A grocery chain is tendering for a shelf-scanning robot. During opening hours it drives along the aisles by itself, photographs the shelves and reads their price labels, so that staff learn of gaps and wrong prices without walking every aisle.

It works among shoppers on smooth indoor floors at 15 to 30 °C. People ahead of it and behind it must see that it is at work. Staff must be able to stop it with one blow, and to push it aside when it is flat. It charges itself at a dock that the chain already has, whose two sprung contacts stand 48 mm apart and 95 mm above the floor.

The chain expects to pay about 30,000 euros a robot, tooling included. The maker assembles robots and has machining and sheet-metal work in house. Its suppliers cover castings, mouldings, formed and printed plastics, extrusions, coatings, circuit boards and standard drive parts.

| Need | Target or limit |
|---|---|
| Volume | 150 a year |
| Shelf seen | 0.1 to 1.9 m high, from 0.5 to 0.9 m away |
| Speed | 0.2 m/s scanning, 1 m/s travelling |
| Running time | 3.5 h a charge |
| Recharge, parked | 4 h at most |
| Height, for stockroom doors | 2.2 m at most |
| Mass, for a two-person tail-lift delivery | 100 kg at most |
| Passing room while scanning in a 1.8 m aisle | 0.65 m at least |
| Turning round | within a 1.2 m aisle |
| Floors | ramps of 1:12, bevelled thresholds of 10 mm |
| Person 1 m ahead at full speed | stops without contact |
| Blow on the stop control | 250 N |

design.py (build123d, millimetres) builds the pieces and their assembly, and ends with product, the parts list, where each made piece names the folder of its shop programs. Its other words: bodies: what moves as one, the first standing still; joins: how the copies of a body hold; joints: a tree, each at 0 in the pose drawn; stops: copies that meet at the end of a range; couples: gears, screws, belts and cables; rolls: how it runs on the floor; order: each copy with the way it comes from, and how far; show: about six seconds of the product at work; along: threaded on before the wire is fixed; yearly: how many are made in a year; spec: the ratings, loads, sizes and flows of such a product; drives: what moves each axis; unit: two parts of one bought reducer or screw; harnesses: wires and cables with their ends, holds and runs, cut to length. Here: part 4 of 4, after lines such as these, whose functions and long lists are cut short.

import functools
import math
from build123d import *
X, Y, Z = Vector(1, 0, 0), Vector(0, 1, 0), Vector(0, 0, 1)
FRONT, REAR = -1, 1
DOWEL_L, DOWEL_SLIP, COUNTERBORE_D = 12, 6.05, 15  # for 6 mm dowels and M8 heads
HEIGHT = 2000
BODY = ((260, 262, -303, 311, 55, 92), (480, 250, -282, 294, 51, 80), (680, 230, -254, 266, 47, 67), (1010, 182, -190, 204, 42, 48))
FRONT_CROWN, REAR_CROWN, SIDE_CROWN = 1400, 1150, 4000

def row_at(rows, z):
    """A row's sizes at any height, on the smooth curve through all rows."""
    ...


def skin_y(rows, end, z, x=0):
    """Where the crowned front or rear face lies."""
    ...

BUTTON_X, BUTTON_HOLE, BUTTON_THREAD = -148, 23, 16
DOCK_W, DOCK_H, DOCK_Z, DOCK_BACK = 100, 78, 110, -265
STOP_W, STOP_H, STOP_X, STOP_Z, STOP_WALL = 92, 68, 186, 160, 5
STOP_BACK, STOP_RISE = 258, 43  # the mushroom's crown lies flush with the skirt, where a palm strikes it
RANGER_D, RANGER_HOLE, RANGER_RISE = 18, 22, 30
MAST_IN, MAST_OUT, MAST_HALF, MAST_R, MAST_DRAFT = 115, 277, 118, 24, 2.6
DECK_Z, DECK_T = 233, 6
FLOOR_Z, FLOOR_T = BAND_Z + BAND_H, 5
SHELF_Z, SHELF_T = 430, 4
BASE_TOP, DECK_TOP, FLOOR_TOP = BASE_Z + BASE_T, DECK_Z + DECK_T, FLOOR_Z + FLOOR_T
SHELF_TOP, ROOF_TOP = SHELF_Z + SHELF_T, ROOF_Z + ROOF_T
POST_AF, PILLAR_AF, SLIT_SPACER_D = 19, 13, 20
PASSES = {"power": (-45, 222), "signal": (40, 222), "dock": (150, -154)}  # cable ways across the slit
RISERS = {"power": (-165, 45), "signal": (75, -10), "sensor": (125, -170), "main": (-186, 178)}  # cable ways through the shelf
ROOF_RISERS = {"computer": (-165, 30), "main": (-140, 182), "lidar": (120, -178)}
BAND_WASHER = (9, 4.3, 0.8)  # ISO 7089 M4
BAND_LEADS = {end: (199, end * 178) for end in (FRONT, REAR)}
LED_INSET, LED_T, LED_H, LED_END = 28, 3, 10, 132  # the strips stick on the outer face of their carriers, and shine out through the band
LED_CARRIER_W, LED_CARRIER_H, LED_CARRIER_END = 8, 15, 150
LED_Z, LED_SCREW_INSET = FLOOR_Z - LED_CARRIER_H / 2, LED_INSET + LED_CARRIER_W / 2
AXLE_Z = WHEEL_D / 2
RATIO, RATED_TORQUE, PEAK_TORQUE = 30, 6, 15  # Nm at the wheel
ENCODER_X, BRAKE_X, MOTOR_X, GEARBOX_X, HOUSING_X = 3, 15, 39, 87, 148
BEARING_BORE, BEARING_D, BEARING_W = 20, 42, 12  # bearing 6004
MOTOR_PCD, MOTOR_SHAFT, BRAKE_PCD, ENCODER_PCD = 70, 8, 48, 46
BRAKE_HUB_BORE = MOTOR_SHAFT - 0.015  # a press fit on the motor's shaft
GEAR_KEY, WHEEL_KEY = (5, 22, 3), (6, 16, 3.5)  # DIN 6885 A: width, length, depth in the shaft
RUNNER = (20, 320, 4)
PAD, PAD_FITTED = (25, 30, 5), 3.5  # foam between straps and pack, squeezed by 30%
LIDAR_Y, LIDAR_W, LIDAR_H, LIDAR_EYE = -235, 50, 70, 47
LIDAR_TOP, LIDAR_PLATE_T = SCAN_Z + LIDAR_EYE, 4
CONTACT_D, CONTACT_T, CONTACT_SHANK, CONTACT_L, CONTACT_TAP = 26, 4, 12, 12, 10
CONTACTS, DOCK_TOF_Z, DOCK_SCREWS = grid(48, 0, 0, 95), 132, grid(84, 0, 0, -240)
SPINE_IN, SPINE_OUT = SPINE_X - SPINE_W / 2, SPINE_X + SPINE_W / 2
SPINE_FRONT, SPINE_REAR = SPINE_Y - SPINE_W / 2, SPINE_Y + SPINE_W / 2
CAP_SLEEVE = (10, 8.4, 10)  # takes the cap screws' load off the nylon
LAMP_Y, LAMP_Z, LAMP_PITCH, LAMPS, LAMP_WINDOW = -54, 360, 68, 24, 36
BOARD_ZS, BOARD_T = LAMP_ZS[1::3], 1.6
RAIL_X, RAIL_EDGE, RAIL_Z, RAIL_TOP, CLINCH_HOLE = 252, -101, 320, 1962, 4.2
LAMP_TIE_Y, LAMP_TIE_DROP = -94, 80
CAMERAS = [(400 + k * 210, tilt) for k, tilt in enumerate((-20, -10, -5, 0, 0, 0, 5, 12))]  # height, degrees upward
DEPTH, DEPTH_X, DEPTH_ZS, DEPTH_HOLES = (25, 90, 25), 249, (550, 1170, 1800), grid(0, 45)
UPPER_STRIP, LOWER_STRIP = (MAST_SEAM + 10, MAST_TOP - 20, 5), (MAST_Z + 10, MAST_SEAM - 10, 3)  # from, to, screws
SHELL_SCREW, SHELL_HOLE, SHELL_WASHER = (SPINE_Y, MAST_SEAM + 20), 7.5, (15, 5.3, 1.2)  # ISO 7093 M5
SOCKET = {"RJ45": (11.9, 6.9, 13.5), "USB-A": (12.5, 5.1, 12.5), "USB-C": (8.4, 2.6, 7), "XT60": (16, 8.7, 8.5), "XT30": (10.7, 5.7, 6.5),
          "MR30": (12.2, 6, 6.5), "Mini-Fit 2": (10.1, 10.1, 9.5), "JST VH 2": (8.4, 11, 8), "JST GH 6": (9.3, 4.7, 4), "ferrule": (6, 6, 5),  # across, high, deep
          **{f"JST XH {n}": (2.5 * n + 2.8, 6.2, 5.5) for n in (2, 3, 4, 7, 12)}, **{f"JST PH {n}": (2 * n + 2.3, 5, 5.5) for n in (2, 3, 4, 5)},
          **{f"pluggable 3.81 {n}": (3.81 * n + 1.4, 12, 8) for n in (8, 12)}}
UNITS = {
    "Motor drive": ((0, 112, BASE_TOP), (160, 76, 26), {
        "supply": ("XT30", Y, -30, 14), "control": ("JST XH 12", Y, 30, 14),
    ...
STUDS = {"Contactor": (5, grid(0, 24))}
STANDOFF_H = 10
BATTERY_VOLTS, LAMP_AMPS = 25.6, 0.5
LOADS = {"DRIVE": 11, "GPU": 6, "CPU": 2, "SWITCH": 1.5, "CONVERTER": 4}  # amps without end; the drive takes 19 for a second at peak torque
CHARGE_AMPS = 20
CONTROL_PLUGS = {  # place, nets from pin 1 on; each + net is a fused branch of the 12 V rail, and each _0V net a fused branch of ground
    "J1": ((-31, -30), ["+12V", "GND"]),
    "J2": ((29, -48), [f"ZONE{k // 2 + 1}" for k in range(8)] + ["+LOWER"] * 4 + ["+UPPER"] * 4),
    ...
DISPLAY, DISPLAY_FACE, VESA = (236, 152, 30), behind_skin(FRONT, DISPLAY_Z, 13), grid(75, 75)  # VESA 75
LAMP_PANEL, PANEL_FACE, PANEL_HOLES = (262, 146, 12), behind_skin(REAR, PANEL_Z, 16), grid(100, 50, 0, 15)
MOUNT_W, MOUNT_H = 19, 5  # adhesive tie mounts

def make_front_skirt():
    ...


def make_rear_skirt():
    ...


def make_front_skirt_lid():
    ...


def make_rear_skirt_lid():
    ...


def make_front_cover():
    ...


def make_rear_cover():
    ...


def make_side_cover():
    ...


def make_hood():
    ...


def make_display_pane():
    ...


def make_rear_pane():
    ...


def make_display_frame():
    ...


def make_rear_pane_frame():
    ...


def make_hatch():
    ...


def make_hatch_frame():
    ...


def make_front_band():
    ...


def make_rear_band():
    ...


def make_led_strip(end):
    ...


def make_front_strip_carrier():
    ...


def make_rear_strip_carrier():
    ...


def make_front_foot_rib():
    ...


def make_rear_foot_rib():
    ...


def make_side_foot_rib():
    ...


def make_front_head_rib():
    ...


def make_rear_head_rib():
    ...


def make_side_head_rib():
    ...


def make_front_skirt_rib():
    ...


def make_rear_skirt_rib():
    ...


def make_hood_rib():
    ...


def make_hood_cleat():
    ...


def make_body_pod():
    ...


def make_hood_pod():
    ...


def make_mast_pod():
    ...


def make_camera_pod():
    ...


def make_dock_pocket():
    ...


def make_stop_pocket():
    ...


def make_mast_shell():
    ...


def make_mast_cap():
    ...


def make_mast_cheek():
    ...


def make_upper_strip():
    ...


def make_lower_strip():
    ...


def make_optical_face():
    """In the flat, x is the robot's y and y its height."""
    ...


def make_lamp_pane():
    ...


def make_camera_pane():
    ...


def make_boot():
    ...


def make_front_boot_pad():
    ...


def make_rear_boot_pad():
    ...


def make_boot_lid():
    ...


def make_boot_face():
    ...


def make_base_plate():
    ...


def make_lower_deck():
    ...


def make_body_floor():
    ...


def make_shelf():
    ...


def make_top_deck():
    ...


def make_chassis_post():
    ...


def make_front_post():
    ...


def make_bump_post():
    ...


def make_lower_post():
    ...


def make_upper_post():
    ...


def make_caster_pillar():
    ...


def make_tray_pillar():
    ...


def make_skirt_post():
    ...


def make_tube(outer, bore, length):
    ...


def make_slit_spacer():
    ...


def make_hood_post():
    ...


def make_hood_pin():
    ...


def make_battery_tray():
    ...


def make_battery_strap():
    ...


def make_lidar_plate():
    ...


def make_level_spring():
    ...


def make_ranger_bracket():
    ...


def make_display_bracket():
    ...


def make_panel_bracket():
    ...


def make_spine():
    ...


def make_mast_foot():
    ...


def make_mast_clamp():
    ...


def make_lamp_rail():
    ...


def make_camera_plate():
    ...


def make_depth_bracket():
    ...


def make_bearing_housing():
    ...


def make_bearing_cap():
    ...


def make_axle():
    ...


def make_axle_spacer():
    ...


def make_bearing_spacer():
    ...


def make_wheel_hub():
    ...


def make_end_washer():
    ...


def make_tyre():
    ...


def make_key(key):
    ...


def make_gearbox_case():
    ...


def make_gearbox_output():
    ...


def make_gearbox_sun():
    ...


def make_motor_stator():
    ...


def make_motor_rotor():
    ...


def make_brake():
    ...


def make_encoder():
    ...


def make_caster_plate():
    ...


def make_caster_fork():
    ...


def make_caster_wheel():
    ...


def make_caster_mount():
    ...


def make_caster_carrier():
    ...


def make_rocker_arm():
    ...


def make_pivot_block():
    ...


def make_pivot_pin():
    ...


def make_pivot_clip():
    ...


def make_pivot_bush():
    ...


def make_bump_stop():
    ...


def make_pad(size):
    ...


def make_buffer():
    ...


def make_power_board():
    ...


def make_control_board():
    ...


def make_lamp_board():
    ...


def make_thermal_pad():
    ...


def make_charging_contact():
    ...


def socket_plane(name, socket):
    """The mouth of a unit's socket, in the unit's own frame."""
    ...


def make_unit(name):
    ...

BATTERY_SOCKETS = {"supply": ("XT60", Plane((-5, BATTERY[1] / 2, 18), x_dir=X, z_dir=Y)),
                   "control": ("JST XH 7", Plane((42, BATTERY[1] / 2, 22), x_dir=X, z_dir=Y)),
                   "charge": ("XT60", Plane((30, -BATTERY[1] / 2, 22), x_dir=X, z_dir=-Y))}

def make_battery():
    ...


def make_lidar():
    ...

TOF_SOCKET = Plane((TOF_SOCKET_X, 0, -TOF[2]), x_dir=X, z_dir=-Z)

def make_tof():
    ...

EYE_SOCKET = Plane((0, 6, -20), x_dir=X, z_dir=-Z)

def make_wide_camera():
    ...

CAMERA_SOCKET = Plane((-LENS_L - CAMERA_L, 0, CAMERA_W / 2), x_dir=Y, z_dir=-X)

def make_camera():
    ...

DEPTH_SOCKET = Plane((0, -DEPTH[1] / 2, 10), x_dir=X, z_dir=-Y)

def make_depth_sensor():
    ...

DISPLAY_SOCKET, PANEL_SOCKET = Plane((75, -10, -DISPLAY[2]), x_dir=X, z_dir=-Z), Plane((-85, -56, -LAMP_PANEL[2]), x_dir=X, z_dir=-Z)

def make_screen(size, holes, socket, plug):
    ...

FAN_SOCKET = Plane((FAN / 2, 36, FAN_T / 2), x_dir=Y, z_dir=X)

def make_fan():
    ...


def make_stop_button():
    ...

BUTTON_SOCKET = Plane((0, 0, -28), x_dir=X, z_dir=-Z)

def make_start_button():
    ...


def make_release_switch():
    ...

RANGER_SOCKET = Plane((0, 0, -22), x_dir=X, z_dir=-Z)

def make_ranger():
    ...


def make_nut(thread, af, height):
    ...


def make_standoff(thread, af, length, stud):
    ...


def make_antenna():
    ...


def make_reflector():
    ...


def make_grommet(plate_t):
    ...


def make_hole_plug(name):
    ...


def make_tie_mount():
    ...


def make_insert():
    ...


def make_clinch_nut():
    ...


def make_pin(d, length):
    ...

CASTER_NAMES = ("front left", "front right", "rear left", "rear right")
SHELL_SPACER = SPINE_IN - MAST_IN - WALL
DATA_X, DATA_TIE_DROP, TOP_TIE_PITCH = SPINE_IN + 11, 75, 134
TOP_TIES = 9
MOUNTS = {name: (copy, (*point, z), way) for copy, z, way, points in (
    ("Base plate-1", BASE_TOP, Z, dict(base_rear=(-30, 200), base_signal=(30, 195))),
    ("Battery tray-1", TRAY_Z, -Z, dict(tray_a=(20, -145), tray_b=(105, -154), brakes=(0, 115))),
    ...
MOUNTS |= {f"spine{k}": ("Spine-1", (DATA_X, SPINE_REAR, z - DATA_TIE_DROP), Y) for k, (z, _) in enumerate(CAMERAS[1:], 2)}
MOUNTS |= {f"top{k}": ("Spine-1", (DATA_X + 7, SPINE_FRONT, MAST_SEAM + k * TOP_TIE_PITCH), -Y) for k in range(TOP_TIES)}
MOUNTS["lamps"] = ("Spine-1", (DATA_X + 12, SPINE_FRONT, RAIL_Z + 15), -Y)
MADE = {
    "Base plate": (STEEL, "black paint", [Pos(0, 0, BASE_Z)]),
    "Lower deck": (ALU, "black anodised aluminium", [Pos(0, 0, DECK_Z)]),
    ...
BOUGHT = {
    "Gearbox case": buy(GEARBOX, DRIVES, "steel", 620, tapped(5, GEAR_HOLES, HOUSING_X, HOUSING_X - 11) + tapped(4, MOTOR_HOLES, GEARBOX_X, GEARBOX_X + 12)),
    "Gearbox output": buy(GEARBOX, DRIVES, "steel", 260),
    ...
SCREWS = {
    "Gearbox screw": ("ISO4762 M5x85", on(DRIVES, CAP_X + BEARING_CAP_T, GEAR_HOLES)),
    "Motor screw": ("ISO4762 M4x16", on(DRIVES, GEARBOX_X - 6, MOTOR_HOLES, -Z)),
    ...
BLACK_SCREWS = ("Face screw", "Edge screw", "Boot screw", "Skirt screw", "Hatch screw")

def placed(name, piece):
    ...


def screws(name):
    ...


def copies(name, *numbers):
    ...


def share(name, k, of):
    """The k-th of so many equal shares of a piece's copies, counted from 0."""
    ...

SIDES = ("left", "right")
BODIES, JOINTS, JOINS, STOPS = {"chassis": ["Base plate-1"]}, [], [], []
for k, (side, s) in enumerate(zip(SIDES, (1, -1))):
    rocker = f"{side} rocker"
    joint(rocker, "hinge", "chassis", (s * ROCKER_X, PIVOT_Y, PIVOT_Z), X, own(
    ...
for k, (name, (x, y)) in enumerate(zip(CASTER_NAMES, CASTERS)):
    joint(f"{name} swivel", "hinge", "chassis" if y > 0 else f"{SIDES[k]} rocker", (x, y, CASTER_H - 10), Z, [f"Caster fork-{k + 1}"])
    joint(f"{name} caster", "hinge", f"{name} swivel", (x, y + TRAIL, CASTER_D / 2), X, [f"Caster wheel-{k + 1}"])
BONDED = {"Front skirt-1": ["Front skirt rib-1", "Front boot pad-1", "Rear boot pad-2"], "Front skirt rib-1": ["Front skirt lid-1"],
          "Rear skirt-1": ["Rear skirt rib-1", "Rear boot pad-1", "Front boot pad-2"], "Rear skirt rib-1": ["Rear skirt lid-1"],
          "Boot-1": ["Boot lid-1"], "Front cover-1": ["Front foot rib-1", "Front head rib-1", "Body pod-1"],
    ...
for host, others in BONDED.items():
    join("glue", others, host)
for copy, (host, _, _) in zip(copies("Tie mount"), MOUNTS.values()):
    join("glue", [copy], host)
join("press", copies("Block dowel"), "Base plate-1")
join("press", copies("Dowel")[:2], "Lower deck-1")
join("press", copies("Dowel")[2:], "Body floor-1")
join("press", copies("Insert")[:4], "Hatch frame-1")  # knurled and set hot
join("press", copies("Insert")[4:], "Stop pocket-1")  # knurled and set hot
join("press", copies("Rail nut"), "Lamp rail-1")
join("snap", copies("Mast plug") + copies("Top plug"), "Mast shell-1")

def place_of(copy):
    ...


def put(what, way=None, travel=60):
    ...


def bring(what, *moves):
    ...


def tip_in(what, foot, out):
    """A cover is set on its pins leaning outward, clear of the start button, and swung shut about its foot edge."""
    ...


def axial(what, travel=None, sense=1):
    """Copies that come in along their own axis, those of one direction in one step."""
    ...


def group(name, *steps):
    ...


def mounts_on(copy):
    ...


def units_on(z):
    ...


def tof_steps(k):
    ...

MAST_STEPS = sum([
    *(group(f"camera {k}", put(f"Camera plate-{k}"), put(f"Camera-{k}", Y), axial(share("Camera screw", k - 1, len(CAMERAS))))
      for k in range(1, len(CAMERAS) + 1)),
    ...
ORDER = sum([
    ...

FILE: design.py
    # Chassis
    put("@ranger 1", Z), axial(share("Ranger screw", 0, 2)), units_on(BASE_TOP), mounts_on("Base plate-1"),
    put("Chassis post", Z, 200), axial("Post bolt"), axial("Block stud"), put("Front post", Z, 100),
    group("tray", put("Battery tray"), put("Battery runner", Z), mounts_on("Battery tray-1")), put("@tray", Z, 120), axial("Tray screw"),
    group("stop", put("Stop pocket"), put(copies("Insert")[4:], Z), bring("Release switch", X * 32, Y * 60), axial("Release switch nut", 30),
          axial("Stop button", 110), axial("Stop button nut", 50)),
    group("deck", put("Lower deck"), put(copies("Dowel")[:2], Z), put("Deck grommet", Z), put("@stop", -Z), axial("Pocket screw"),
          put("Bump post", -Z), axial("Bump post screw"), axial("Bump stop", 20),
          put("@ranger 2", -Z), axial(share("Ranger screw", 1, 2)), mounts_on("Lower deck-1")),
    put("@deck", Z, 150), axial("Skirt post screw"),
    put("Battery", -Y, 500), axial("Battery pad", 20), axial("Battery strap", 150), axial("Strap screw"),
    # Body frame
    axial("Slit stud"), put("Slit spacer", Z, 100),
    group("lidar", put("Lidar plate"), put("Lidar", -Z), axial("Lidar screw")),
    group("front lights", put("Front strip carrier"), put("Front light strip", -Y)), group("rear lights", put("Rear strip carrier"), put("Rear light strip", Y)),
    group("floor", put("Body floor"), put(copies("Dowel")[2:], Z), put(copies("Floor grommet")[:-len(ROOF_RISERS)], Z),
          put("Front band", -Z), put("Rear band", -Z), put("Band washer", -Z), axial("Band screw"),
          put("@front lights", -Z), put("@rear lights", -Z), axial("Strip carrier screw"), put("Level spring", Z), put("@lidar", Z, 90), axial("Level screw"),
          put("Board standoff", Z), put(["Power board-1", "Control board-1"], Z), axial("Board screw"), units_on(FLOOR_TOP), mounts_on("Body floor-1")),
    put("@floor", Z, 100), put("Lower post", Z), axial("Shelf stud"),
    group("rear lamp", put("Panel bracket"), axial("Rear lamp", 30), axial("Lamp panel screw"), axial("Start button", 40), axial("Start button nut", 40)),
    group("shelf", put("Shelf"), put("Shelf grommet", Z), put("Fan-1", -Z), axial(share("Fan screw", 0, 3)), put("@rear lamp", Y),
          axial(share("Bracket screw", 0, 2)), units_on(SHELF_TOP), mounts_on("Shelf-1")),
    put("@shelf", Z, 100), put("Upper post", Z, 120),
    group("display", put("Display bracket"), axial("Display", 30), axial("Display screw")),
    group("top deck", put("Top deck"), put(copies("Floor grommet")[-len(ROOF_RISERS):], Z), put(copies("Fan", 2, 3), -Z), axial(copies("Fan screw")[4:]),
          put(copies("Hood pin") + copies("Hood post"), Z), axial("Hood post screw"), put("Mast clamp", Z), axial("Clamp bolt"),
          put("@display", Z), axial(share("Bracket screw", 1, 2)), units_on(ROOF_TOP), put("Antenna", Z), mounts_on("Top deck-1")),
    put("@top deck", Z), axial("Deck bolt"), axial("Terminal screw"),
    # The mast is built lying flat, and raised onto its dowels
    MAST_STEPS, bring("@mast", Z * 24, X * 200), axial("Foot bolt"), axial("Clamp screw"),
    # Covers
    group("camera pod", put("Camera pod"), tof_steps(2), put("Wide camera", Y), axial("Eye screw")), group("mast pod", put("Mast pod"), tof_steps(3)),
    group("mast shell", put("Mast shell"), bring("@camera pod", Y * 50, X * 150), bring("@mast pod", -Y * 50, X * 150),
          put("Upper strip", X), put("Shell spacer", X, 200), axial("Mast plug", 15), axial("Top plug", 15)),
    bring("@mast shell", Z * 110, -X * 220), axial("Shell washer", 10), axial("Shell screw"),
    put("Mast cap", Z), put("Cap sleeve", Z), axial("Cap screw"),
    group("optical face", put("Optical face"), put(["Lamp pane-1", "Camera pane-1"], -X), put("Lower strip", -X),
          axial(copies("Edge screw")[:2 * LOWER_STRIP[2]]), put("Mast cheek-1", -Y), put("Mast cheek-2", Y)),
    put("@optical face", X, 100), axial("Face screw"), axial(copies("Edge screw")[2 * LOWER_STRIP[2]:]),
    group("rear skirt", put("Rear skirt"), put(BONDED["Rear skirt-1"], -Y, 330), put("Rear skirt lid", Z)),
    group("front skirt", put("Front skirt"), put(BONDED["Front skirt-1"], Y, 330), put("Front skirt lid", Z)),
    put("@rear skirt", Y, 450), put("@front skirt", -Y, 330), axial("Skirt screw"),
    group("boot", put("Boot"), put("Boot lid", Z)), put("@boot", X), put("Boot face", X), axial("Boot screw"),
    group("front pod", put("Body pod"), tof_steps(0)), group("rear pod", put("Hood pod"), tof_steps(1)),
    group("front cover", put("Front cover"), put("@front pod", Y, 200), put(["Front foot rib-1", "Front head rib-1"], Y, 200)),
    group("rear cover", put("Rear cover"), put(BONDED["Rear cover-1"], -Y, 200), put("Rear pane", Y)),
    group("side cover", put("Side cover"), put(["Side foot rib-1", "Side head rib-1"], X, 120)),
    bring("@front cover", Z * 8, -Y * 200), tip_in("@rear cover", skin_y(BODY, REAR, FLOOR_TOP), Y),
    tip_in("@side cover", row_at(BODY, FLOOR_TOP)[0], -X), axial("Cover screw"),
    group("hatch frame", put("Hatch frame"), put(copies("Insert")[:4], Y)),
    group("hood", put("Hood"), bring("Display frame", Y * 40, -Z * 200), put("Display pane", -Y), bring("@rear pod", -Y * 70, -Z * 200),
          bring("@hatch frame", -Y * 40, -Z * 170), put(["Hood rib-1", "Hood cleat-1"], -Z)),
    bring("@hood", Z * 230, -X * 400), axial("Hood screw"), put("Hatch", Y), axial("Hatch screw")], [])


# ================================================================ Wiring
# 25.6 V, 30 A   battery with its own 35 A fuse and electronic switch, breaker, power board          Main
#   DRIVE 15 A   contactor, motor drive, which feeds and reads both motors and encoders              Main; phases, hall, encoder
#   GPU 10 A, CPU 4 A, SWITCH 3 A    the computers and the network switch                            Computer supply
#   CONVERTER 7.5 A                                                                                  Converter in
# 25.6 V, 1 A    the battery's standby output, safety relay or release chain, both brakes            Rear signals; Brakes
# 29 V, 20 A     dock contacts, the battery's own charge port, which keeps them dead off the dock    Dock
# 12 V, 10 A     converter, control board                                                            Converter out
#   LOWER, UPPER 3 A   eight lamp boards in four zones                                               Lamps
#   AIR 1.5 A, FRONT 1.5 A   three fans; lidar and front band                                        Fans; Front signals
#   REAR 2.5 A   rangers, rear band, rear lamp, safety relay, contactor coil, the drive's logic      Rear signals
# 48 V PoE       network switch, eight cameras                                                       Mast data
# 5 V USB        computers, depth and time-of-flight sensors, wide camera, display                   Mast data; Mast top; Dock sensor; pods; Display
# Stopping: the stop button, or anything in the lidar's protective field, makes the safety relay drop RUN, and the drive slows at 1 m/s2.
# At standstill, or as soon as the encoders show that ramp missed, the relay opens the brakes' own circuit and both STO inputs, and drops the contactor.
# It closes again only while the contactor's mirror contact shows it open, and lifts the brakes only while the drive is ready.
# A field stop clears by itself once the field has been free for two seconds. Only the stop button and the key switch latch.
# Fields: the navigation computer asks for one over CAN; the relay selects it by two of the four SELECT lines, and holds both wheels to its limit.
#   travel   1 m/s forward      0.9 m ahead            reverse  0.2 m/s back           0.3 m behind, seen through the slit
#   scan     0.3 m/s forward    0.35 m ahead           turn     45 deg/s on the spot   0.15 m round the swept circle
#   creep    0.1 m/s forward    0.2 m ahead            dock     0.05 m/s either way    0.2 m round the skirt, but for the dock and its wall ahead
# The start button's first pole resets the relay. Its second wakes the battery, which reports it on CAN beside its gauge: held for five seconds
# with the key off, it has the computers shut down, and the battery switches off. The gauge sends the robot to its dock at a fifth of full charge.
# The battery charges whether it is on or off: in three hours, or in six with the computers at work.
# Release chain, to push a flat or switched-off robot: the standby output reaches the brakes through the stop button's third contact, the key switch
# and the start button's third pole in series. Letting go, or striking the stop, sets the brakes; the key keeps the relay tripped meanwhile.
# The control ports of battery, drive and computer are isolated and their 0 V wires fused, so no signal wire lies in parallel with a power return.
# Each CAN pair is twisted all the way, inside the braided trunks too
def xyz(v):
    return [round(c, 3) for c in Vector(v)]


def wire_end(copy, kind, point, out, row, **more):
    return {"on": copy, "by": kind, "at": xyz(point), "out": xyz(out), "row": xyz(row), **more}


def plug(copy, kind, mouth, **more):
    """A plug in a socket whose mouth is given in the copy's own frame."""
    mouth = Plane(place_of(copy) * mouth.location)
    return wire_end(copy, kind, mouth.origin, mouth.z_dir, mouth.x_dir, keyed="printed sleeve", **more)


def unit_plug(name, socket):
    return plug(f"{name}-1", UNITS[name][2][socket][0], socket_plane(name, socket))


def tof_plug(k, **more):
    return plug(f"ToF sensor-{k}", "USB-C", TOF_SOCKET, **more)


def header(board_name, ref, k=1):
    return {"board": f"{board_name} board-{k}", "ref": ref, "keyed": "printed sleeve"}


def stud(name, k, out):
    where, size, _ = UNITS[name]
    return wire_end(f"{name}-1", "ring M5", Vector(where) + (*STUDS[name][1][k], size[2]), out, Z)


def clamp_terminal(name, socket):
    mouth = Plane(place_of(f"{name}-1") * socket_plane(name, socket).location)
    return wire_end(f"{name}-1", "ferrule", mouth.offset(-SOCKET["ferrule"][2]).origin, mouth.z_dir, mouth.x_dir)


def inline(way, mate):
    """One half of the plug pair behind the motor drive, where the brakes' leads part."""
    return {"by": "JST SM 4", "at": [0, 175, 125], "out": xyz(way), "row": xyz(X), "mates": mate}


def strip_lead(copy, end):
    y = (LED_END + LED_CARRIER_END) / 2
    return wire_end(copy, "solder", (row_at(BODY, FLOOR_Z)[0] - LED_INSET - y**2 / 2 / SIDE_CROWN, end * y, LED_Z), -X, Z)


def lidar_lead(x):
    return wire_end("Lidar-1", "lead", (x, LIDAR_Y + LIDAR_W / 2, LIDAR_TOP - 8), Y, X)


def terminals(copy, kind, length, pitch):
    """The back of a round button."""
    back = Plane(place_of(copy)).offset(-length)
    return wire_end(copy, kind, back.origin, -back.z_dir, X, pitch=pitch)


def ties(bundle, **alongs):
    """Cable ties on the mounts of those names, round a bundle of that diameter."""
    return {name: {"tie": f"Tie mount-{list(MOUNTS).index(name) + 1}", "at": xyz(Vector(MOUNTS[name][1]) + MOUNTS[name][2] * (MOUNT_H + bundle / 2)),
                   "along": xyz(along)} for name, along in alongs.items()}


def fork(point, along=Z):
    return {"at": xyz(point), "along": xyz(along)}


def post_tie(bundle, post, z, end=REAR):
    """A cable tie round a post, with the bundle on its rear or front flat."""
    x, y, _ = place_of(post).position
    return {"tie": post, **fork((x, y + end * (POST_AF + bundle) / 2, z))}


def through(hole, *heights, aside=(0, 0)):
    return [(hole[0] + aside[0], hole[1] + aside[1], z) for z in heights]


def wires(a, b, nets, size, amps, first=1, to=1):
    """Wires between following pins of two ends; ground is black, supplies are red."""
    signals = iter(("yellow", "green", "blue", "white", "orange"))
    colours = ["black" if net.endswith(("GND", "_0V")) else "red" if net[0] == "+" or net in LOADS else next(signals) for net in nets]
    return [[net, f"{a}.{first + k}", f"{b}.{to + k}", f"{size} {colours[k]}", amps] for k, net in enumerate(nets)]


def control_wires(ref, first, count, b, amps, size="AWG24"):
    return wires(ref, b, CONTROL_PLUGS[ref][1][first - 1:first - 1 + count], size, amps, first)


def usb(a, b, amps=0.4):
    return {"kind": "USB cable", "d": 3.5, "from": a, "to": b, "amps": amps}


def lan(a, b):
    return {"kind": "Cat6 slim patch cable", "d": 3.8, "from": a, "to": b, "amps": 0.1}


HARNESSES = []


def harness(name, after, ends, runs, holds=None, twisted=(), **conductors):
    """A run is: from, free length, the points that the fitter leads it by, to. Trunks between two holds are braided."""
    holds = holds or {}

    def cover(a, b):
        return {"cover": "braid"} if a in holds and b in holds else {"cover": "twisted"} if b in twisted else {}

    runs = [{"via": [a, length, *map(xyz, points), b], **cover(a, b)} for a, length, *points, b in runs]
    HARNESSES.append({"name": name, "after": after, "ends": ends, "holds": holds, "runs": runs, **conductors})


def patch(name, after, kind, a, b, length, *points):
    harness(name, after, {"a": a, "b": b}, [("a", length, *points, "b")], cables=[kind("a", "b")])


# name, copy, radius at which the leads leave, free length, nets, size, amps
MOTOR_LEADS = [("phases", "Motor stator", 29, 110, ["U", "V", "W"], "AWG18 silicone", 5.5),
               ("hall", "Motor stator", 29, 110, ["+5V", "GND", "HALL_U", "HALL_V", "HALL_W"], "AWG26", 0.02),
               ("encoder", "Encoder", 19, 120, ["+5V", "GND", "A", "B"], "AWG26", 0.05)]
for k, (side, s) in enumerate(zip(SIDES, (1, -1)), 1):
    for name, source, radius, length, nets, size, amps in MOTOR_LEADS:
        drive = unit_plug("Motor drive", f"{side} {name}")
        lead = wire_end(f"{source}-{k}", "lead", (drive["at"][0], radius, AXLE_Z), Y, X)
        harness(f"{side} {name}", "Unit screw-1", {"motor": lead, "drive": drive}, [("motor", length, "drive")],
                wires=wires("motor", "drive", nets, size, amps))
BRAKE_NETS = ["+BRAKE", "STANDBY_0V"]
harness("Brakes", "Tray screw-1",
        {"plug": inline(-Y, "Rear signals.brakes"),
         **{side: wire_end(f"Brake-{k}", "lead", (s * (BRAKE_X + MOTOR_X) / 2, 28, AXLE_Z), Y, X) for k, (side, s) in enumerate(zip(SIDES, (1, -1)), 1)}},
        [*((side, 115, "brakes") for side in SIDES), ("brakes", 55, "plug")], ties(4, brakes=Y),
        wires=wires("left", "plug", BRAKE_NETS, "AWG24", 0.25) + wires("right", "plug", BRAKE_NETS, "AWG24", 0.25, to=3))

harness("Main", "Deck bolt-1",
        {"battery": plug("Battery-1", *BATTERY_SOCKETS["supply"]), "drive": unit_plug("Motor drive", "supply"),
         "J1": header("Power", "J1"), "J2": header("Power", "J2"), "breaker_in": clamp_terminal("Breaker", "in"), "breaker_out": clamp_terminal("Breaker", "out"),
         "contactor_in": stud("Contactor", 0, -Y), "contactor_out": stud("Contactor", 1, Y)},
        [("drive", 43, "base_rear"), ("base_rear", 185, (-38, 235, 100), "low"), ("battery", 67, "low"), ("low", 100, "high"),
         ("high", 125, (-50, 190, 350), "contactor_out"), ("high", 95, (-65, 205, 340), "split"), ("split", 78, "main"),
         ("split", 110, (-100, 178, 400), "shelf_main"), ("shelf_main", 150, *through(RISERS["main"], 432), "post_a"), ("post_a", 81, "post_b"),
         ("post_b", 170, *through(ROOF_RISERS["main"], 663), (-120, 183, 682), "roof_main"), ("roof_main", 64, "breaker_in"), ("roof_main", 58, "breaker_out"),
         ("main", 155, (-115, 75, 330), (-135, 62, 372), "J1"), ("main", 160, (-112, 55, 320), (-135, 36, 358), "J2"),
         ("J2", 165, (-130, 30, 368), (-65, 50, 355), "contactor_in")],
        ties(6, base_rear=Y) | ties(10, main=Y, shelf_main=X, roof_main=X)
        | {"post_a": post_tie(10, "Upper post-2", 510), "post_b": post_tie(10, "Upper post-2", 590)}
        | {"low": fork((*PASSES["power"], DECK_Z - 18)), "high": fork((*PASSES["power"], FLOOR_TOP + 12)), "split": fork((-105, 180, 340), X)},
        wires=[["BATTERY", "battery.2", "breaker_in.1", "AWG12 silicone red", sum(LOADS.values())],
               ["+24V", "breaker_out.1", "J1.2", "AWG12 silicone red", sum(LOADS.values())],
               ["GND", "battery.1", "J1.1", "AWG12 silicone black", sum(LOADS.values())],
               ["DRIVE", "J2.2", "contactor_in.1", "AWG16 silicone red", LOADS["DRIVE"]],
               ["MOTORS", "contactor_out.1", "drive.2", "AWG16 silicone red", LOADS["DRIVE"]],
               ["GND", "J2.1", "drive.1", "AWG16 silicone black", LOADS["DRIVE"]]])
harness("Dock", "Contact screw-1",
        {"battery": plug("Battery-1", *BATTERY_SOCKETS["charge"], after="Strap screw-5"),
         **{pole: wire_end(f"Charging contact-{k + 1}", "ring M5", (x, DOCK_BACK + CONTACT_L, z), X * math.copysign(1, x), Y)
            for k, (pole, (x, z)) in enumerate(zip(("minus", "plus"), CONTACTS))}},
        [("battery", 195, (8, -228, 150), (-15, -212, 98), (-55, -225, 95), "minus"), ("battery", 150, (18, -228, 150), (55, -225, 105), "plus")],
        wires=[["GND", "battery.1", "minus.1", "AWG12 silicone black", CHARGE_AMPS], ["DOCK", "battery.2", "plus.1", "AWG12 silicone red", CHARGE_AMPS]])
harness("Converter in", "@floor", {"J4": header("Power", "J4"), "in": unit_plug("Converter", "in")}, [("J4", 145, (-110, -60, 368), "in")],
        wires=wires("J4", "in", ["CONVERTER", "GND"], "AWG18", LOADS["CONVERTER"]))
harness("Converter out", "@floor", {"J1": header("Control", "J1"), "out": unit_plug("Converter", "out")}, [("J1", 125, (0, -52, 370), "out")],
        wires=[["+12V", "J1.1", "out.2", "AWG16 silicone red", 7], ["GND", "J1.2", "out.1", "AWG16 silicone black", 7]])
harness("Front signals", "@floor",
        {"J5": header("Control", "J5"), "band": strip_lead("Front light strip-1", FRONT), "lidar": lidar_lead(16)},
        [("J5", 90, (42, -100, 340), "front_a"), ("front_a", 90, "lidar"), ("front_a", 140, (80, -185, 306), "front_b"),
         ("front_b", 130, (184, -188, 312), *through(BAND_LEADS[FRONT], 295), (203, -150, 282), "band")],
        ties(4, front_a=Y, front_b=X), wires=control_wires("J5", 1, 3, "band", 0.4) + control_wires("J5", 4, 2, "lidar", 0.35))
RELAY_PLUGS = {f"relay_{name}": unit_plug("Safety relay", name) for name in UNITS["Safety relay"][2]}
harness("Rear signals", "@shelf",
        {"J3": header("Control", "J3"), "J4": header("Control", "J4"), **RELAY_PLUGS, "coil": unit_plug("Contactor", "coil"),
         "stop": terminals("Stop button-1", "screw", 40, 3.5), "start": plug("Start button-1", "JST GH 6", BUTTON_SOCKET),
         "release": plug("Release switch-1", "JST PH 4", BUTTON_SOCKET), "brakes": inline(Y, "Brakes.plug"), "fields": lidar_lead(4),
         "rear": plug("Ranger-1", "JST PH 3", RANGER_SOCKET), "side": plug("Ranger-2", "JST PH 3", RANGER_SOCKET),
         "panel": plug("Rear lamp-1", "JST XH 2", PANEL_SOCKET), "band": strip_lead("Rear light strip-1", REAR),
         "battery": plug("Battery-1", *BATTERY_SOCKETS["control"]), "drive": unit_plug("Motor drive", "control")},
        [("J3", 115, (25, 40, 348), (8, 60, 318), "rear_a"), ("J4", 145, (22, 5, 345), (6, 45, 312), "rear_a"), ("coil", 95, (-25, 55, 316), "rear_a"),
         ("fields", 85, "fields_a"), ("fields_a", 125, "fields_b"), ("fields_b", 105, "rear_a"),
         ("rear_a", 60, "rear_b"), ("rear_a", 150, (50, 125, 306), "rear_c"),
         ("rear_c", 175, (165, 142, 322), (190, 170, 318), *through(BAND_LEADS[REAR], 295), (203, 150, 282), "band"),
         ("rear_b", 125, (22, 195, 335), "high"), ("high", 78, "relay"), *(("relay", 76, name) for name in RELAY_PLUGS),
         ("rear_b", 180, (5, 195, 350), (30, 214, 400), "panel_a"), ("panel_a", 140, (78, 228, 408), "panel"),
         ("panel_a", 148, "panel_b"), ("panel_b", 155, (-180, 205, 414), *through(RISERS["main"], 432, aside=(-3, 9)), (-178, 202, 460), "start"),
         ("high", 93, "low"), ("low", 75, "battery"), ("low", 185, (34, 230, 100), "base_signal"),
         ("base_signal", 45, "drive"), ("low", 130, (25, 222, 150), "brakes"), ("low", 175, (25, 235, 120), "rear"), ("low", 100, (65, 208, 192), "deck_a"),
         ("deck_a", 130, (155, 185, 195), "stop"), ("deck_a", 165, (125, 215, 200), (85, 250, 155), "release"),
         ("deck_a", 100, (142, 185, 225), "deck_b"), ("deck_b", 115, (165, 104, 215), (200, 95, 205), "side")],
        ties(9, rear_a=Y, rear_b=Y) | ties(4, rear_c=X, panel_a=X, panel_b=X, deck_b=Y, fields_a=Y, fields_b=Y) | ties(6, deck_a=X, base_signal=Y)
        | {"low": fork((*PASSES["signal"], DECK_Z - 15)), "high": fork((*PASSES["signal"], FLOOR_TOP + 12)), "relay": fork((68, 196, 365), X)},
        twisted=("battery", "drive"),
        wires=control_wires("J3", 1, 3, "rear", 0.05) + control_wires("J3", 4, 3, "side", 0.05) + control_wires("J3", 7, 3, "battery", 0.05)
        + control_wires("J3", 10, 3, "drive", 0.2) + control_wires("J4", 1, 2, "panel", 0.4) + control_wires("J4", 3, 3, "band", 0.4)
        + control_wires("J4", 6, 2, "relay_inputs", 0.7) + wires("relay_inputs", "stop", ["S11", "S12", "S21", "S22"], "AWG24", 0.05, 3)
        + wires("relay_inputs", "start", ["S33", "S34"], "AWG26", 0.05, 7) + wires("battery", "start", ["WAKE", "WAKE_RETURN"], "AWG26", 0.01, 4, 3)
        + wires("relay_inputs", "fields", ["FIELD1", "FIELD2"], "AWG26", 0.05, 9) + wires("relay_inputs", "release", ["S41", "S42"], "AWG24", 0.05, 11)
        + wires("relay_outputs", "coil", ["+COIL", "GND", "MIRROR1", "MIRROR2"], "AWG24", 0.3)
        + wires("relay_outputs", "drive", ["+LOGIC", "STO1", "STO2", "READY"], "AWG24", 0.2, 5, 4)
        + control_wires("J4", 8, 2, "relay_motion", 0.05) + wires("relay_motion", "fields", [f"SELECT{k}" for k in (1, 2, 3, 4)], "AWG26", 0.01, 3, 3)
        + wires("relay_motion", "drive", ["RUN", "LEFT_A", "LEFT_B", "RIGHT_A", "RIGHT_B"], "AWG26", 0.02, 7, 8)
        + wires("relay_brakes", "battery", ["+STANDBY", "STANDBY_0V"], "AWG24", 0.5, 1, 6)
        + wires("relay_brakes", "stop", ["+STANDBY"], "AWG24", 0.5, 3, 5) + wires("stop", "release", ["+UNSTOPPED"], "AWG24", 0.5, 6, 3)
        + wires("release", "start", ["+UNLOCKED"], "AWG26", 0.5, 4, 5) + wires("start", "relay_brakes", ["+BRAKE"], "AWG26", 0.5, 6, 4)
        + wires("relay_brakes", "brakes", 2 * BRAKE_NETS, "AWG24", 0.25, 5))

harness("Dock sensor", "@shelf", {"dock": tof_plug(5), "usb": unit_plug("GPU computer", "dock")},
        [("dock", 115, (-20, -165, 136), "tray_a"), ("tray_a", 87, "tray_b"),
         ("tray_b", 265, (138, -154, 146), *through(PASSES["dock"], 185, 230, 300), "post"), ("post", 210, (126, -164, 432), (132, -162, 470), "usb")],
        ties(4, tray_a=X, tray_b=X) | {"post": post_tie(4, "Lower post-3", 350, FRONT)}, cables=[usb("dock", "usb")])
harness("Lidar data", "Deck bolt-1", {"lidar": lidar_lead(-8), "lan": unit_plug("CPU computer", "lidar")},
        [("lidar", 195, (-6, -170, 335), (12, -172, 395), "sensors"),
         ("sensors", 415, (126, -177, 432), (134, -180, 480), *through(ROOF_RISERS["lidar"], 620, 665), (114, -145, 692), "roof_lidar"), ("roof_lidar", 135, "lan")],
        ties(4, sensors=X, roof_lidar=Y), cables=[lan("lidar", "lan")])
harness("Computer supply", "Deck bolt-1",
        {"J3": header("Power", "J3"), "SWITCH": unit_plug("Network switch", "supply"),
         "CPU": unit_plug("CPU computer", "supply"), "GPU": unit_plug("GPU computer", "supply")},
        [("J3", 115, (-158, -22, 395), "supply"), ("supply", 70, *through(RISERS["power"], 432, aside=(0, -3)), "shelf"),
         ("shelf", 105, (-150, 85, 478), "SWITCH"), ("shelf", 110, (-148, 0, 485), "GPU"),
         ("shelf", 295, *through(ROOF_RISERS["computer"], 640, 670, aside=(-3, 7)), (-172, 62, 688), "roof_supply"), ("roof_supply", 56, "CPU")],
        ties(8, supply=Y) | ties(5, roof_supply=X) | {"shelf": fork((*RISERS["power"], SHELF_TOP + 22))},
        wires=[w for k, (net, size) in enumerate((("SWITCH", "AWG18"), ("CPU", "AWG18"), ("GPU", "AWG18 silicone")), 1)
               for w in ([net, f"J3.{k}", f"{net}.1", f"{size} red", LOADS[net]], ["GND", f"J3.{k + 3}", f"{net}.2", f"{size} black", LOADS[net]])])
harness("Fans", "Deck bolt-1",
        {"J6": header("Control", "J6"), "can": unit_plug("CPU computer", "can"), **{f"fan{k}": plug(f"Fan-{k}", "JST PH 2", FAN_SOCKET) for k in (1, 2, 3)}},
        [("J6", 80, "low"), ("low", 130, (55, 60, 415), "fan1"), ("low", 295, *through(RISERS["signal"], 440), (105, -12, 600), "fans_a"),
         ("fans_a", 102, (116, -35, 650), "fan3"),
         ("fans_a", 60, "fans_b"), ("fans_b", 85, (-31, -35, 650), "fan2"), ("fans_b", 130, "fans_c"),
         ("fans_c", 140, (-150, 15, 648), *through(ROOF_RISERS["computer"], 663, aside=(4, 0)), (-145, 25, 680), "roof_can"),
         ("roof_can", 75, "can")],
        ties(5, fans_a=X, fans_b=X) | ties(4, fans_c=X, roof_can=X) | {"low": fork((*RISERS["signal"], SHELF_Z - 40))}, twisted=("can",),
        wires=[w for k in (1, 2, 3) for w in control_wires("J6", 2 * k - 1, 2, f"fan{k}", 0.25)] + control_wires("J6", 7, 3, "can", 0.05))
harness("Audio", "Deck bolt-1", {"out": unit_plug("CPU computer", "audio"), "in": unit_plug("Speaker", "in")}, [("out", 75, "in")],
        wires=wires("out", "in", ["+AUDIO", "GND"], "AWG24", 0.6))
patch("GPU network", "Deck bolt-1", lan, unit_plug("GPU computer", "lan"), unit_plug("Network switch", "lan8"), 160)
patch("CPU network", "Deck bolt-1", lan, unit_plug("CPU computer", "lan"), unit_plug("Network switch", "lan9"), 410,
      (-115, -5, 705), (-160, 12, 700), *through(ROOF_RISERS["computer"], 663, 600, aside=(-4, -6)), (-130, 65, 485))
patch("Display", "Deck bolt-1", functools.partial(usb, amps=1.2), unit_plug("CPU computer", "display"), plug("Display-1", "USB-C", DISPLAY_SOCKET), 250)
patch("Front pod", "Deck bolt-1", usb, unit_plug("GPU computer", "pod"), tof_plug(1), 240, (-25, -145, 580), (-25, -195, 570), (-25, -220, 630))
patch("Rear pod", "Hood screw-1", usb, unit_plug("CPU computer", "pod"), tof_plug(2), 250, (25, 150, 840))

LAMP_NUMBERS = range(1, len(BOARD_ZS) + 1)
harness("Lamps", "Clamp screw-1", {"J2": header("Control", "J2"), **{f"lamp{k}": header("Lamp", "J1", k) for k in LAMP_NUMBERS}},
        [("J2", 100, (112, -58, 358), "lamps"), ("lamps", 165, (205, -65, 318), (245, LAMP_TIE_Y + 4, 304), "tie1"),
         *((f"tie{k}", 60, f"lamp{k}") for k in LAMP_NUMBERS),
         *((f"tie{k}", 3 * LAMP_PITCH + 1, f"tie{k + 1}") for k in LAMP_NUMBERS[:-1])],
        {f"tie{k}": {"tie": "Lamp rail-1", **fork((RAIL_X + 3.8, LAMP_TIE_Y, z - LAMP_TIE_DROP))} for k, z in enumerate(BOARD_ZS, 1)} | ties(8, lamps=X),
        wires=[w for k in LAMP_NUMBERS for w in ([CONTROL_PLUGS["J2"][1][k + 7] + ">+12V", f"J2.{k + 8}", f"lamp{k}.1", "AWG24 red", LAMP_AMPS],
                                                 [f"ZONE{(k + 1) // 2}>RETURN", f"J2.{k}", f"lamp{k}.2", "AWG24 blue", LAMP_AMPS])])

# The trunk runs down the spine's rear face, and gathers each camera at the tie below it
TRUNK = {name: tie for k in range(2, len(CAMERAS) + 1) for name, tie in ties(17 - k, **{f"spine{k}": Z}).items()}
TRUNK |= {f"fork{k}": fork((DATA_X, SPINE_REAR + MOUNT_H + 6, DEPTH_ZS[k - 1] - 120)) for k in (2, 3)}
TRUNK_ORDER = sorted(TRUNK, key=lambda name: TRUNK[name]["at"][2])
SWITCH_PORTS = {f"lan{k + 1}": unit_plug("Network switch", f"lan{k}") for k in range(len(CAMERAS))}
USB_PORTS = {f"usb{k + 1}": unit_plug("GPU computer", f"usb{k}") for k in range(4)}
harness("Mast data", "Clamp screw-1",
        {**{f"camera{k}": plug(copy, "RJ45", CAMERA_SOCKET) for k, copy in enumerate(copies("Camera"), 1)}, **SWITCH_PORTS, **USB_PORTS,
         **{f"depth{k}": plug(copy, "USB-C", DEPTH_SOCKET) for k, copy in enumerate(copies("Depth sensor"), 1)},
         "depth4": tof_plug(4, after="Shell screw-1", exit=xyz((-Y - Z).normalized()))},
        [("spine2", 130, (135, 68, 470), "data"), ("camera1", 105, "data"), ("depth1", 235, (252, 42, 458), (215, 66, 468), (160, 72, 470), "data"),
         ("depth4", 240, (212, 74, 1955), (160, 64, 1905), "spine8"),
         *((f"depth{k}", 185, (250, 42, z - 92), (212, 64, z - 92), (170, 64, z - 90), f"fork{k}") for k, z in enumerate(DEPTH_ZS[1:], 2)),
         *((f"camera{k}", length, f"spine{k}") for k, length in enumerate((120, 110, 100, 100, 100, 95, 85), 2)),
         *(("data" if k < 4 else "data_b", length, name) for k, (length, name) in enumerate(zip((80, 95, 115, 130, 95, 110, 125, 140), SWITCH_PORTS))),
         *(("data", length, (55, 60, 468), (port["at"][0] + 20, 30, 490), name) for length, (name, port) in zip((160, 175, 195, 215), USB_PORTS.items())),
         ("spine2", 220, (DATA_X + 6, SPINE_REAR + 24, ROOF_TOP + 10), "spine3"), ("data", 72, "data_b"),
         *((a, TRUNK[b]["at"][2] - TRUNK[a]["at"][2] + 1, b) for a, b in zip(TRUNK_ORDER[1:], TRUNK_ORDER[2:]))],
        TRUNK | ties(16, data=X) | ties(10, data_b=X),
        cables=[*(lan(f"camera{k}", name) for k, name in enumerate(SWITCH_PORTS, 1)), *(usb(f"depth{k}", name) for k, name in enumerate(USB_PORTS, 1))])
harness("Mast top", "Clamp screw-1",
        {"eye": plug("Wide camera-1", "USB-C", EYE_SOCKET, after="Shell screw-1"), "tof": tof_plug(3, after="Shell screw-1"),
         "usb1": unit_plug("CPU computer", "eye"), "usb2": unit_plug("CPU computer", "top")},
        [("eye", 170, (205, -60, 1950), (160, -42, 1905), "top8"), ("tof", 135, (175, -70, 1930), "top8"),
         ("top0", 185, (115, -35, 725), (55, -10, 700), "usb1"), ("top0", 210, (110, -42, 728), (35, -15, 705), "usb2"),
         *((f"top{k}", TOP_TIE_PITCH + 1, f"top{k + 1}") for k in range(TOP_TIES - 1))],
        ties(7, **{f"top{k}": Z for k in range(TOP_TIES)}), cables=[usb("eye", "usb1"), usb("tof", "usb2")])

if __name__ == "__main__":
    assembly = Compound(children=[
        *placed("Base plate", make_base_plate()),  # Base plate
        *placed("Lower deck", make_lower_deck()),  # Lower deck
        *placed("Body floor", make_body_floor()),  # Body floor
        *placed("Shelf", make_shelf()),  # Shelf
        *placed("Top deck", make_top_deck()),  # Top deck
        *placed("Chassis post", make_chassis_post()),  # Chassis post
        *placed("Front post", make_front_post()),  # Front post
        *placed("Bump post", make_bump_post()),  # Bump post
        *placed("Skirt post", make_skirt_post()),  # Skirt post
        *placed("Slit spacer", make_slit_spacer()),  # Slit spacer
        *placed("Lower post", make_lower_post()),  # Lower post
        *placed("Upper post", make_upper_post()),  # Upper post
        *placed("Hood post", make_hood_post()),  # Hood post
        *placed("Hood pin", make_hood_pin()),  # Hood pin
        *placed("Bearing housing", make_bearing_housing()),  # Bearing housing
        *placed("Bearing cap", make_bearing_cap()),  # Bearing cap
        *placed("Axle", make_axle()),  # Axle
        *placed("Axle spacer", make_axle_spacer()),  # Axle spacer
        *placed("Bearing spacer", make_bearing_spacer()),  # Bearing spacer
        *placed("Wheel hub", make_wheel_hub()),  # Wheel hub
        *placed("Tyre", make_tyre()),  # Tyre
        *placed("End washer", make_end_washer()),  # End washer
        *placed("Caster pillar", make_caster_pillar()),  # Caster pillar
        *placed("Caster mount", make_caster_mount()),  # Caster mount
        *placed("Caster carrier", make_caster_carrier()),  # Caster carrier
        *placed("Rocker arm", make_rocker_arm()),  # Rocker arm
        *placed("Pivot block", make_pivot_block()),  # Pivot block
        *placed("Pivot pin", make_pivot_pin()),  # Pivot pin
        *placed("Buffer", make_buffer()),  # Buffer
        *placed("Tray pillar", make_tray_pillar()),  # Tray pillar
        *placed("Battery tray", make_battery_tray()),  # Battery tray
        *placed("Battery strap", make_battery_strap()),  # Battery strap
        *placed("Dock pocket", make_dock_pocket()),  # Dock pocket
        *placed("Charging contact", make_charging_contact()),  # Charging contact
        *placed("Stop pocket", make_stop_pocket()),  # Stop pocket
        *placed("Ranger bracket", make_ranger_bracket()),  # Ranger bracket
        *placed("Lidar plate", make_lidar_plate()),  # Lidar plate
        *placed("Level spring", make_level_spring()),  # Level spring
        *placed("Display bracket", make_display_bracket()),  # Display bracket
        *placed("Panel bracket", make_panel_bracket()),  # Panel bracket
        *placed("Power board", make_power_board()),  # Power board
        *placed("Control board", make_control_board()),  # Control board
        *placed("Lamp board", make_lamp_board()),  # Lamp board
        *placed("Spine", make_spine()),  # Spine
        *placed("Mast foot", make_mast_foot()),  # Mast foot
        *placed("Mast clamp", make_mast_clamp()),  # Mast clamp
        *placed("Lamp rail", make_lamp_rail()),  # Lamp rail
        *placed("Camera plate", make_camera_plate()),  # Camera plate
        *placed("Depth bracket", make_depth_bracket()),  # Depth bracket
        *placed("Front skirt", make_front_skirt()),  # Front skirt
        *placed("Rear skirt", make_rear_skirt()),  # Rear skirt
        *placed("Front skirt lid", make_front_skirt_lid()),  # Front skirt lid
        *placed("Rear skirt lid", make_rear_skirt_lid()),  # Rear skirt lid
        *placed("Front band", make_front_band()),  # Front band
        *placed("Rear band", make_rear_band()),  # Rear band
        *placed("Front strip carrier", make_front_strip_carrier()),  # Front strip carrier
        *placed("Rear strip carrier", make_rear_strip_carrier()),  # Rear strip carrier
        *placed("Front cover", make_front_cover()),  # Front cover
        *placed("Rear cover", make_rear_cover()),  # Rear cover
        *placed("Side cover", make_side_cover()),  # Side cover
        *placed("Hood", make_hood()),  # Hood
        *placed("Hatch", make_hatch()),  # Hatch
        *placed("Hatch frame", make_hatch_frame()),  # Hatch frame
        *placed("Display pane", make_display_pane()),  # Display pane
        *placed("Rear pane", make_rear_pane()),  # Rear pane
        *placed("Display frame", make_display_frame()),  # Display frame
        *placed("Rear pane frame", make_rear_pane_frame()),  # Rear pane frame
        *placed("Body pod", make_body_pod()),  # Body pod
        *placed("Hood pod", make_hood_pod()),  # Hood pod
        *placed("Front skirt rib", make_front_skirt_rib()),  # Front skirt rib
        *placed("Rear skirt rib", make_rear_skirt_rib()),  # Rear skirt rib
        *placed("Front foot rib", make_front_foot_rib()),  # Front foot rib
        *placed("Rear foot rib", make_rear_foot_rib()),  # Rear foot rib
        *placed("Side foot rib", make_side_foot_rib()),  # Side foot rib
        *placed("Front head rib", make_front_head_rib()),  # Front head rib
        *placed("Rear head rib", make_rear_head_rib()),  # Rear head rib
        *placed("Side head rib", make_side_head_rib()),  # Side head rib
        *placed("Hood rib", make_hood_rib()),  # Hood rib
        *placed("Hood cleat", make_hood_cleat()),  # Hood cleat
        *placed("Mast shell", make_mast_shell()),  # Mast shell
        *placed("Mast cheek", make_mast_cheek()),  # Mast cheek
        *placed("Mast cap", make_mast_cap()),  # Mast cap
        *placed("Camera pod", make_camera_pod()),  # Camera pod
        *placed("Mast pod", make_mast_pod()),  # Mast pod
        *placed("Upper strip", make_upper_strip()),  # Upper strip
        *placed("Lower strip", make_lower_strip()),  # Lower strip
        *placed("Optical face", make_optical_face()),  # Optical face
        *placed("Lamp pane", make_lamp_pane()),  # Lamp pane
        *placed("Camera pane", make_camera_pane()),  # Camera pane
        *placed("Boot", make_boot()),  # Boot
        *placed("Boot lid", make_boot_lid()),  # Boot lid
        *placed("Front boot pad", make_front_boot_pad()),  # Front boot pad
        *placed("Rear boot pad", make_rear_boot_pad()),  # Rear boot pad
        *placed("Boot face", make_boot_face()),  # Boot face
        *placed("Gearbox case", make_gearbox_case()),  # Gearbox case
        *placed("Gearbox output", make_gearbox_output()),  # Gearbox output
        *placed("Gearbox sun", make_gearbox_sun()),  # Gearbox sun
        *placed("Motor stator", make_motor_stator()),  # Motor stator
        *placed("Motor rotor", make_motor_rotor()),  # Motor rotor
        *placed("Brake", make_brake()),  # Brake
        *placed("Brake disc", make_tube(40, BRAKE_HUB_BORE, 6.6)),  # Brake disc
        *placed("Encoder", make_encoder()),  # Encoder
        *placed("Code wheel", make_tube(26, MOTOR_SHAFT, 5)),  # Code wheel
        *placed("Bearing outer ring", make_tube(BEARING_D, 27.5, BEARING_W)),  # Bearing outer ring
        *placed("Bearing inner ring", make_tube(27, BEARING_BORE, BEARING_W)),  # Bearing inner ring
        *placed("Gearbox key", make_key(GEAR_KEY)),  # Gearbox key
        *placed("Wheel key", make_key(WHEEL_KEY)),  # Wheel key
        *placed("Caster plate", make_caster_plate()),  # Caster plate
        *placed("Caster fork", make_caster_fork()),  # Caster fork
        *placed("Caster wheel", make_caster_wheel()),  # Caster wheel
        *placed("Pivot bush", make_pivot_bush()),  # Pivot bush
        *placed("Pivot clip", make_pivot_clip()),  # Pivot clip
        *placed("Bump stop", make_bump_stop()),  # Bump stop
        *placed("Dowel", make_pin(6, DOWEL_L)),  # Dowel
        *placed("Block dowel", make_pin(6, DOWEL_L)),  # Block dowel
        *placed("Battery", make_battery()),  # Battery
        *placed("Battery pad", make_pad(PAD)),  # Battery pad
        *placed("Battery runner", make_pad(RUNNER)),  # Battery runner
        *placed("Motor drive", make_unit("Motor drive")),  # Motor drive
        *placed("Breaker", make_unit("Breaker")),  # Breaker
        *placed("Contactor", make_unit("Contactor")),  # Contactor
        *placed("Converter", make_unit("Converter")),  # Converter
        *placed("Safety relay", make_unit("Safety relay")),  # Safety relay
        *placed("GPU computer", make_unit("GPU computer")),  # GPU computer
        *placed("Network switch", make_unit("Network switch")),  # Network switch
        *placed("CPU computer", make_unit("CPU computer")),  # CPU computer
        *placed("Speaker", make_unit("Speaker")),  # Speaker
        *placed("Antenna", make_antenna()),  # Antenna
        *placed("Fan", make_fan()),  # Fan
        *placed("Lidar", make_lidar()),  # Lidar
        *placed("ToF sensor", make_tof()),  # ToF sensor
        *placed("Wide camera", make_wide_camera()),  # Wide camera
        *placed("Camera", make_camera()),  # Camera
        *placed("Depth sensor", make_depth_sensor()),  # Depth sensor
        *placed("Ranger", make_ranger()),  # Ranger
        *placed("Ranger nut", make_nut(RANGER_D, 24, 4)),  # Ranger nut
        *placed("Display", make_screen(DISPLAY, VESA, DISPLAY_SOCKET, "USB-C")),  # Display
        *placed("Rear lamp", make_screen(LAMP_PANEL, PANEL_HOLES, PANEL_SOCKET, "JST XH 2")),  # Rear lamp
        *placed("Front light strip", make_led_strip(FRONT)),  # Front light strip
        *placed("Rear light strip", make_led_strip(REAR)),  # Rear light strip
        *placed("Thermal pad", make_thermal_pad()),  # Thermal pad
        *placed("Reflector", make_reflector()),  # Reflector
        *placed("Stop button", make_stop_button()),  # Stop button
        *placed("Stop button nut", make_nut(22, 27, 5)),  # Stop button nut
        *placed("Start button", make_start_button()),  # Start button
        *placed("Start button nut", make_nut(BUTTON_THREAD, 19, 4)),  # Start button nut
        *placed("Release switch", make_release_switch()),  # Release switch
        *placed("Release switch nut", make_nut(BUTTON_THREAD, 19, 4)),  # Release switch nut
        *placed("Face standoff", make_standoff(5, 10, MAST_OUT - SPINE_OUT, 6)),  # Face standoff
        *placed("Board standoff", make_standoff(3, 5.5, STANDOFF_H, 5)),  # Board standoff
        *placed("Shell spacer", make_tube(15, 8.2, SHELL_SPACER)),  # Shell spacer
        *placed("Shell washer", make_tube(*SHELL_WASHER)),  # Shell washer
        *placed("Cap sleeve", make_tube(*CAP_SLEEVE)),  # Cap sleeve
        *placed("Rail nut", make_clinch_nut()),  # Rail nut
        *placed("Deck grommet", make_grommet(DECK_T)),  # Deck grommet
        *placed("Floor grommet", make_grommet(FLOOR_T)),  # Floor grommet
        *placed("Shelf grommet", make_grommet(SHELF_T)),  # Shelf grommet
        *placed("Mast plug", make_hole_plug("Mast plug")),  # Mast plug
        *placed("Top plug", make_hole_plug("Top plug")),  # Top plug
        *placed("Band washer", make_tube(*BAND_WASHER)),  # Band washer
        *placed("Tie mount", make_tie_mount()),  # Tie mount
        *placed("Insert", make_insert()),  # Insert
        *screws("Gearbox screw"),  # Gearbox screw
        *screws("Motor screw"),  # Motor screw
        *screws("Brake screw"),  # Brake screw
        *screws("Encoder screw"),  # Encoder screw
        *screws("Wheel screw"),  # Wheel screw
        *screws("Housing bolt"),  # Housing bolt
        *screws("Carrier screw"),  # Carrier screw
        *screws("Block screw"),  # Block screw
        *screws("Pin screw"),  # Pin screw
        *screws("Block stud"),  # Block stud
        *screws("Post bolt"),  # Post bolt
        *screws("Pillar screw"),  # Pillar screw
        *screws("Skirt post screw"),  # Skirt post screw
        *screws("Bump post screw"),  # Bump post screw
        *screws("Mount screw"),  # Mount screw
        *screws("Caster screw"),  # Caster screw
        *screws("Tray screw"),  # Tray screw
        *screws("Strap screw"),  # Strap screw
        *screws("Deck bolt"),  # Deck bolt
        *screws("Slit stud"),  # Slit stud
        *screws("Shelf stud"),  # Shelf stud
        *screws("Unit screw"),  # Unit screw
        *screws("Terminal screw"),  # Terminal screw
        *screws("Contact screw"),  # Contact screw
        *screws("Dock screw"),  # Dock screw
        *screws("Pocket screw"),  # Pocket screw
        *screws("Ranger screw"),  # Ranger screw
        *screws("Sensor screw"),  # Sensor screw
        *screws("Eye screw"),  # Eye screw
        *screws("Band screw"),  # Band screw
        *screws("Strip carrier screw"),  # Strip carrier screw
        *screws("Lidar screw"),  # Lidar screw
        *screws("Level screw"),  # Level screw
        *screws("Board screw"),  # Board screw
        *screws("Fan screw"),  # Fan screw
        *screws("Display screw"),  # Display screw
        *screws("Lamp panel screw"),  # Lamp panel screw
        *screws("Bracket screw"),  # Bracket screw
        *screws("Hood post screw"),  # Hood post screw
        *screws("Spine bolt"),  # Spine bolt
        *screws("Foot bolt"),  # Foot bolt
        *screws("Clamp bolt"),  # Clamp bolt
        *screws("Clamp screw"),  # Clamp screw
        *screws("Rail screw"),  # Rail screw
        *screws("Lamp screw"),  # Lamp screw
        *screws("Camera screw"),  # Camera screw
        *screws("Camera plate screw"),  # Camera plate screw
        *screws("Depth sensor screw"),  # Depth sensor screw
        *screws("Depth bracket screw"),  # Depth bracket screw
        *screws("Shell screw"),  # Shell screw
        *screws("Cap screw"),  # Cap screw
        *screws("Face screw"),  # Face screw
        *screws("Edge screw"),  # Edge screw
        *screws("Boot screw"),  # Boot screw
        *screws("Skirt screw"),  # Skirt screw
        *screws("Cover screw"),  # Cover screw
        *screws("Hood screw"),  # Hood screw
        *screws("Hatch screw"),  # Hatch screw
    ])

product = {
    "name": "Shelf-scanning store robot",
    "yearly": 150,
    "pieces": {
        **{name: {"folder": name.lower().replace(" ", "_"), "material": material, "finish": finish} for name, (material, finish, _) in MADE.items()},
        **{name: entry for name, (entry, _) in BOUGHT.items()},
        **{name: {"bought": size, **({"finish": "blackened steel"} if name in BLACK_SCREWS else {})} for name, (size, _) in SCREWS.items()}},
    "bodies": BODIES,
    "joints": JOINTS,
    "joins": JOINS,
    "stops": STOPS,
    "couples": [{"follows": f"{side} rotor", "drive": f"{side} wheel", "ratio": RATIO, "between": [f"Gearbox sun-{k}", f"Gearbox output-{k}"], "unit": True}
                for k, side in enumerate(SIDES, 1)],
    # The motor drive limits the current to these torques; 570 degrees a second is 1 m/s
    "drives": [{"joint": f"{side} wheel", "by": [f"Motor stator-{k}", f"Motor rotor-{k}"], "rated": RATED_TORQUE, "peak": PEAK_TORQUE,
                "speed": 570, "brake": True}
               for k, side in enumerate(SIDES, 1)],
    "rolls": {"along": [0, -1, 0], "wheels": [*([f"{side} wheel", f"Tyre-{k}"] for k, side in enumerate(SIDES, 1)),
                                              *([f"{name} caster", f"Caster wheel-{k}"] for k, name in enumerate(CASTER_NAMES, 1))]},
    "harnesses": HARNESSES,
    "order": ORDER,
    "show": [{"light": True, "seconds": 0.4}, {"move": {"roll": 500}, "seconds": 2.5, "steady": True},
             {"move": {"roll": 400, **{f"{name} swivel": 180 for name in CASTER_NAMES}}, "seconds": 0.7},
             {"move": {"roll": -100}, "seconds": 2.5, "steady": True},
             {"move": {"roll": 0, **{f"{name} swivel": 0 for name in CASTER_NAMES}}, "seconds": 0.7}],
    "spec": {"size": [None, None, HEIGHT], "grams": 90000, "volts": 25.6, "watts": 350, "run_hours": 3.5,
             # A palm on the stop button; a drive's peak torque, and its thrust on one charging contact
             "loads": [{"on": "Stop button-1", "newtons": 250, "way": [0, -1, 0], "at": [STOP_X, STOP_BACK + STOP_RISE, STOP_Z]},
                       {"joint": "left wheel", "newton_metres": PEAK_TORQUE},
                       {"on": "Charging contact-1", "newtons": 1000 * PEAK_TORQUE / AXLE_Z, "way": [0, 1, 0],
                        "at": [CONTACTS[0][0], DOCK_BACK - CONTACT_T, CONTACTS[0][1]]}]},
}
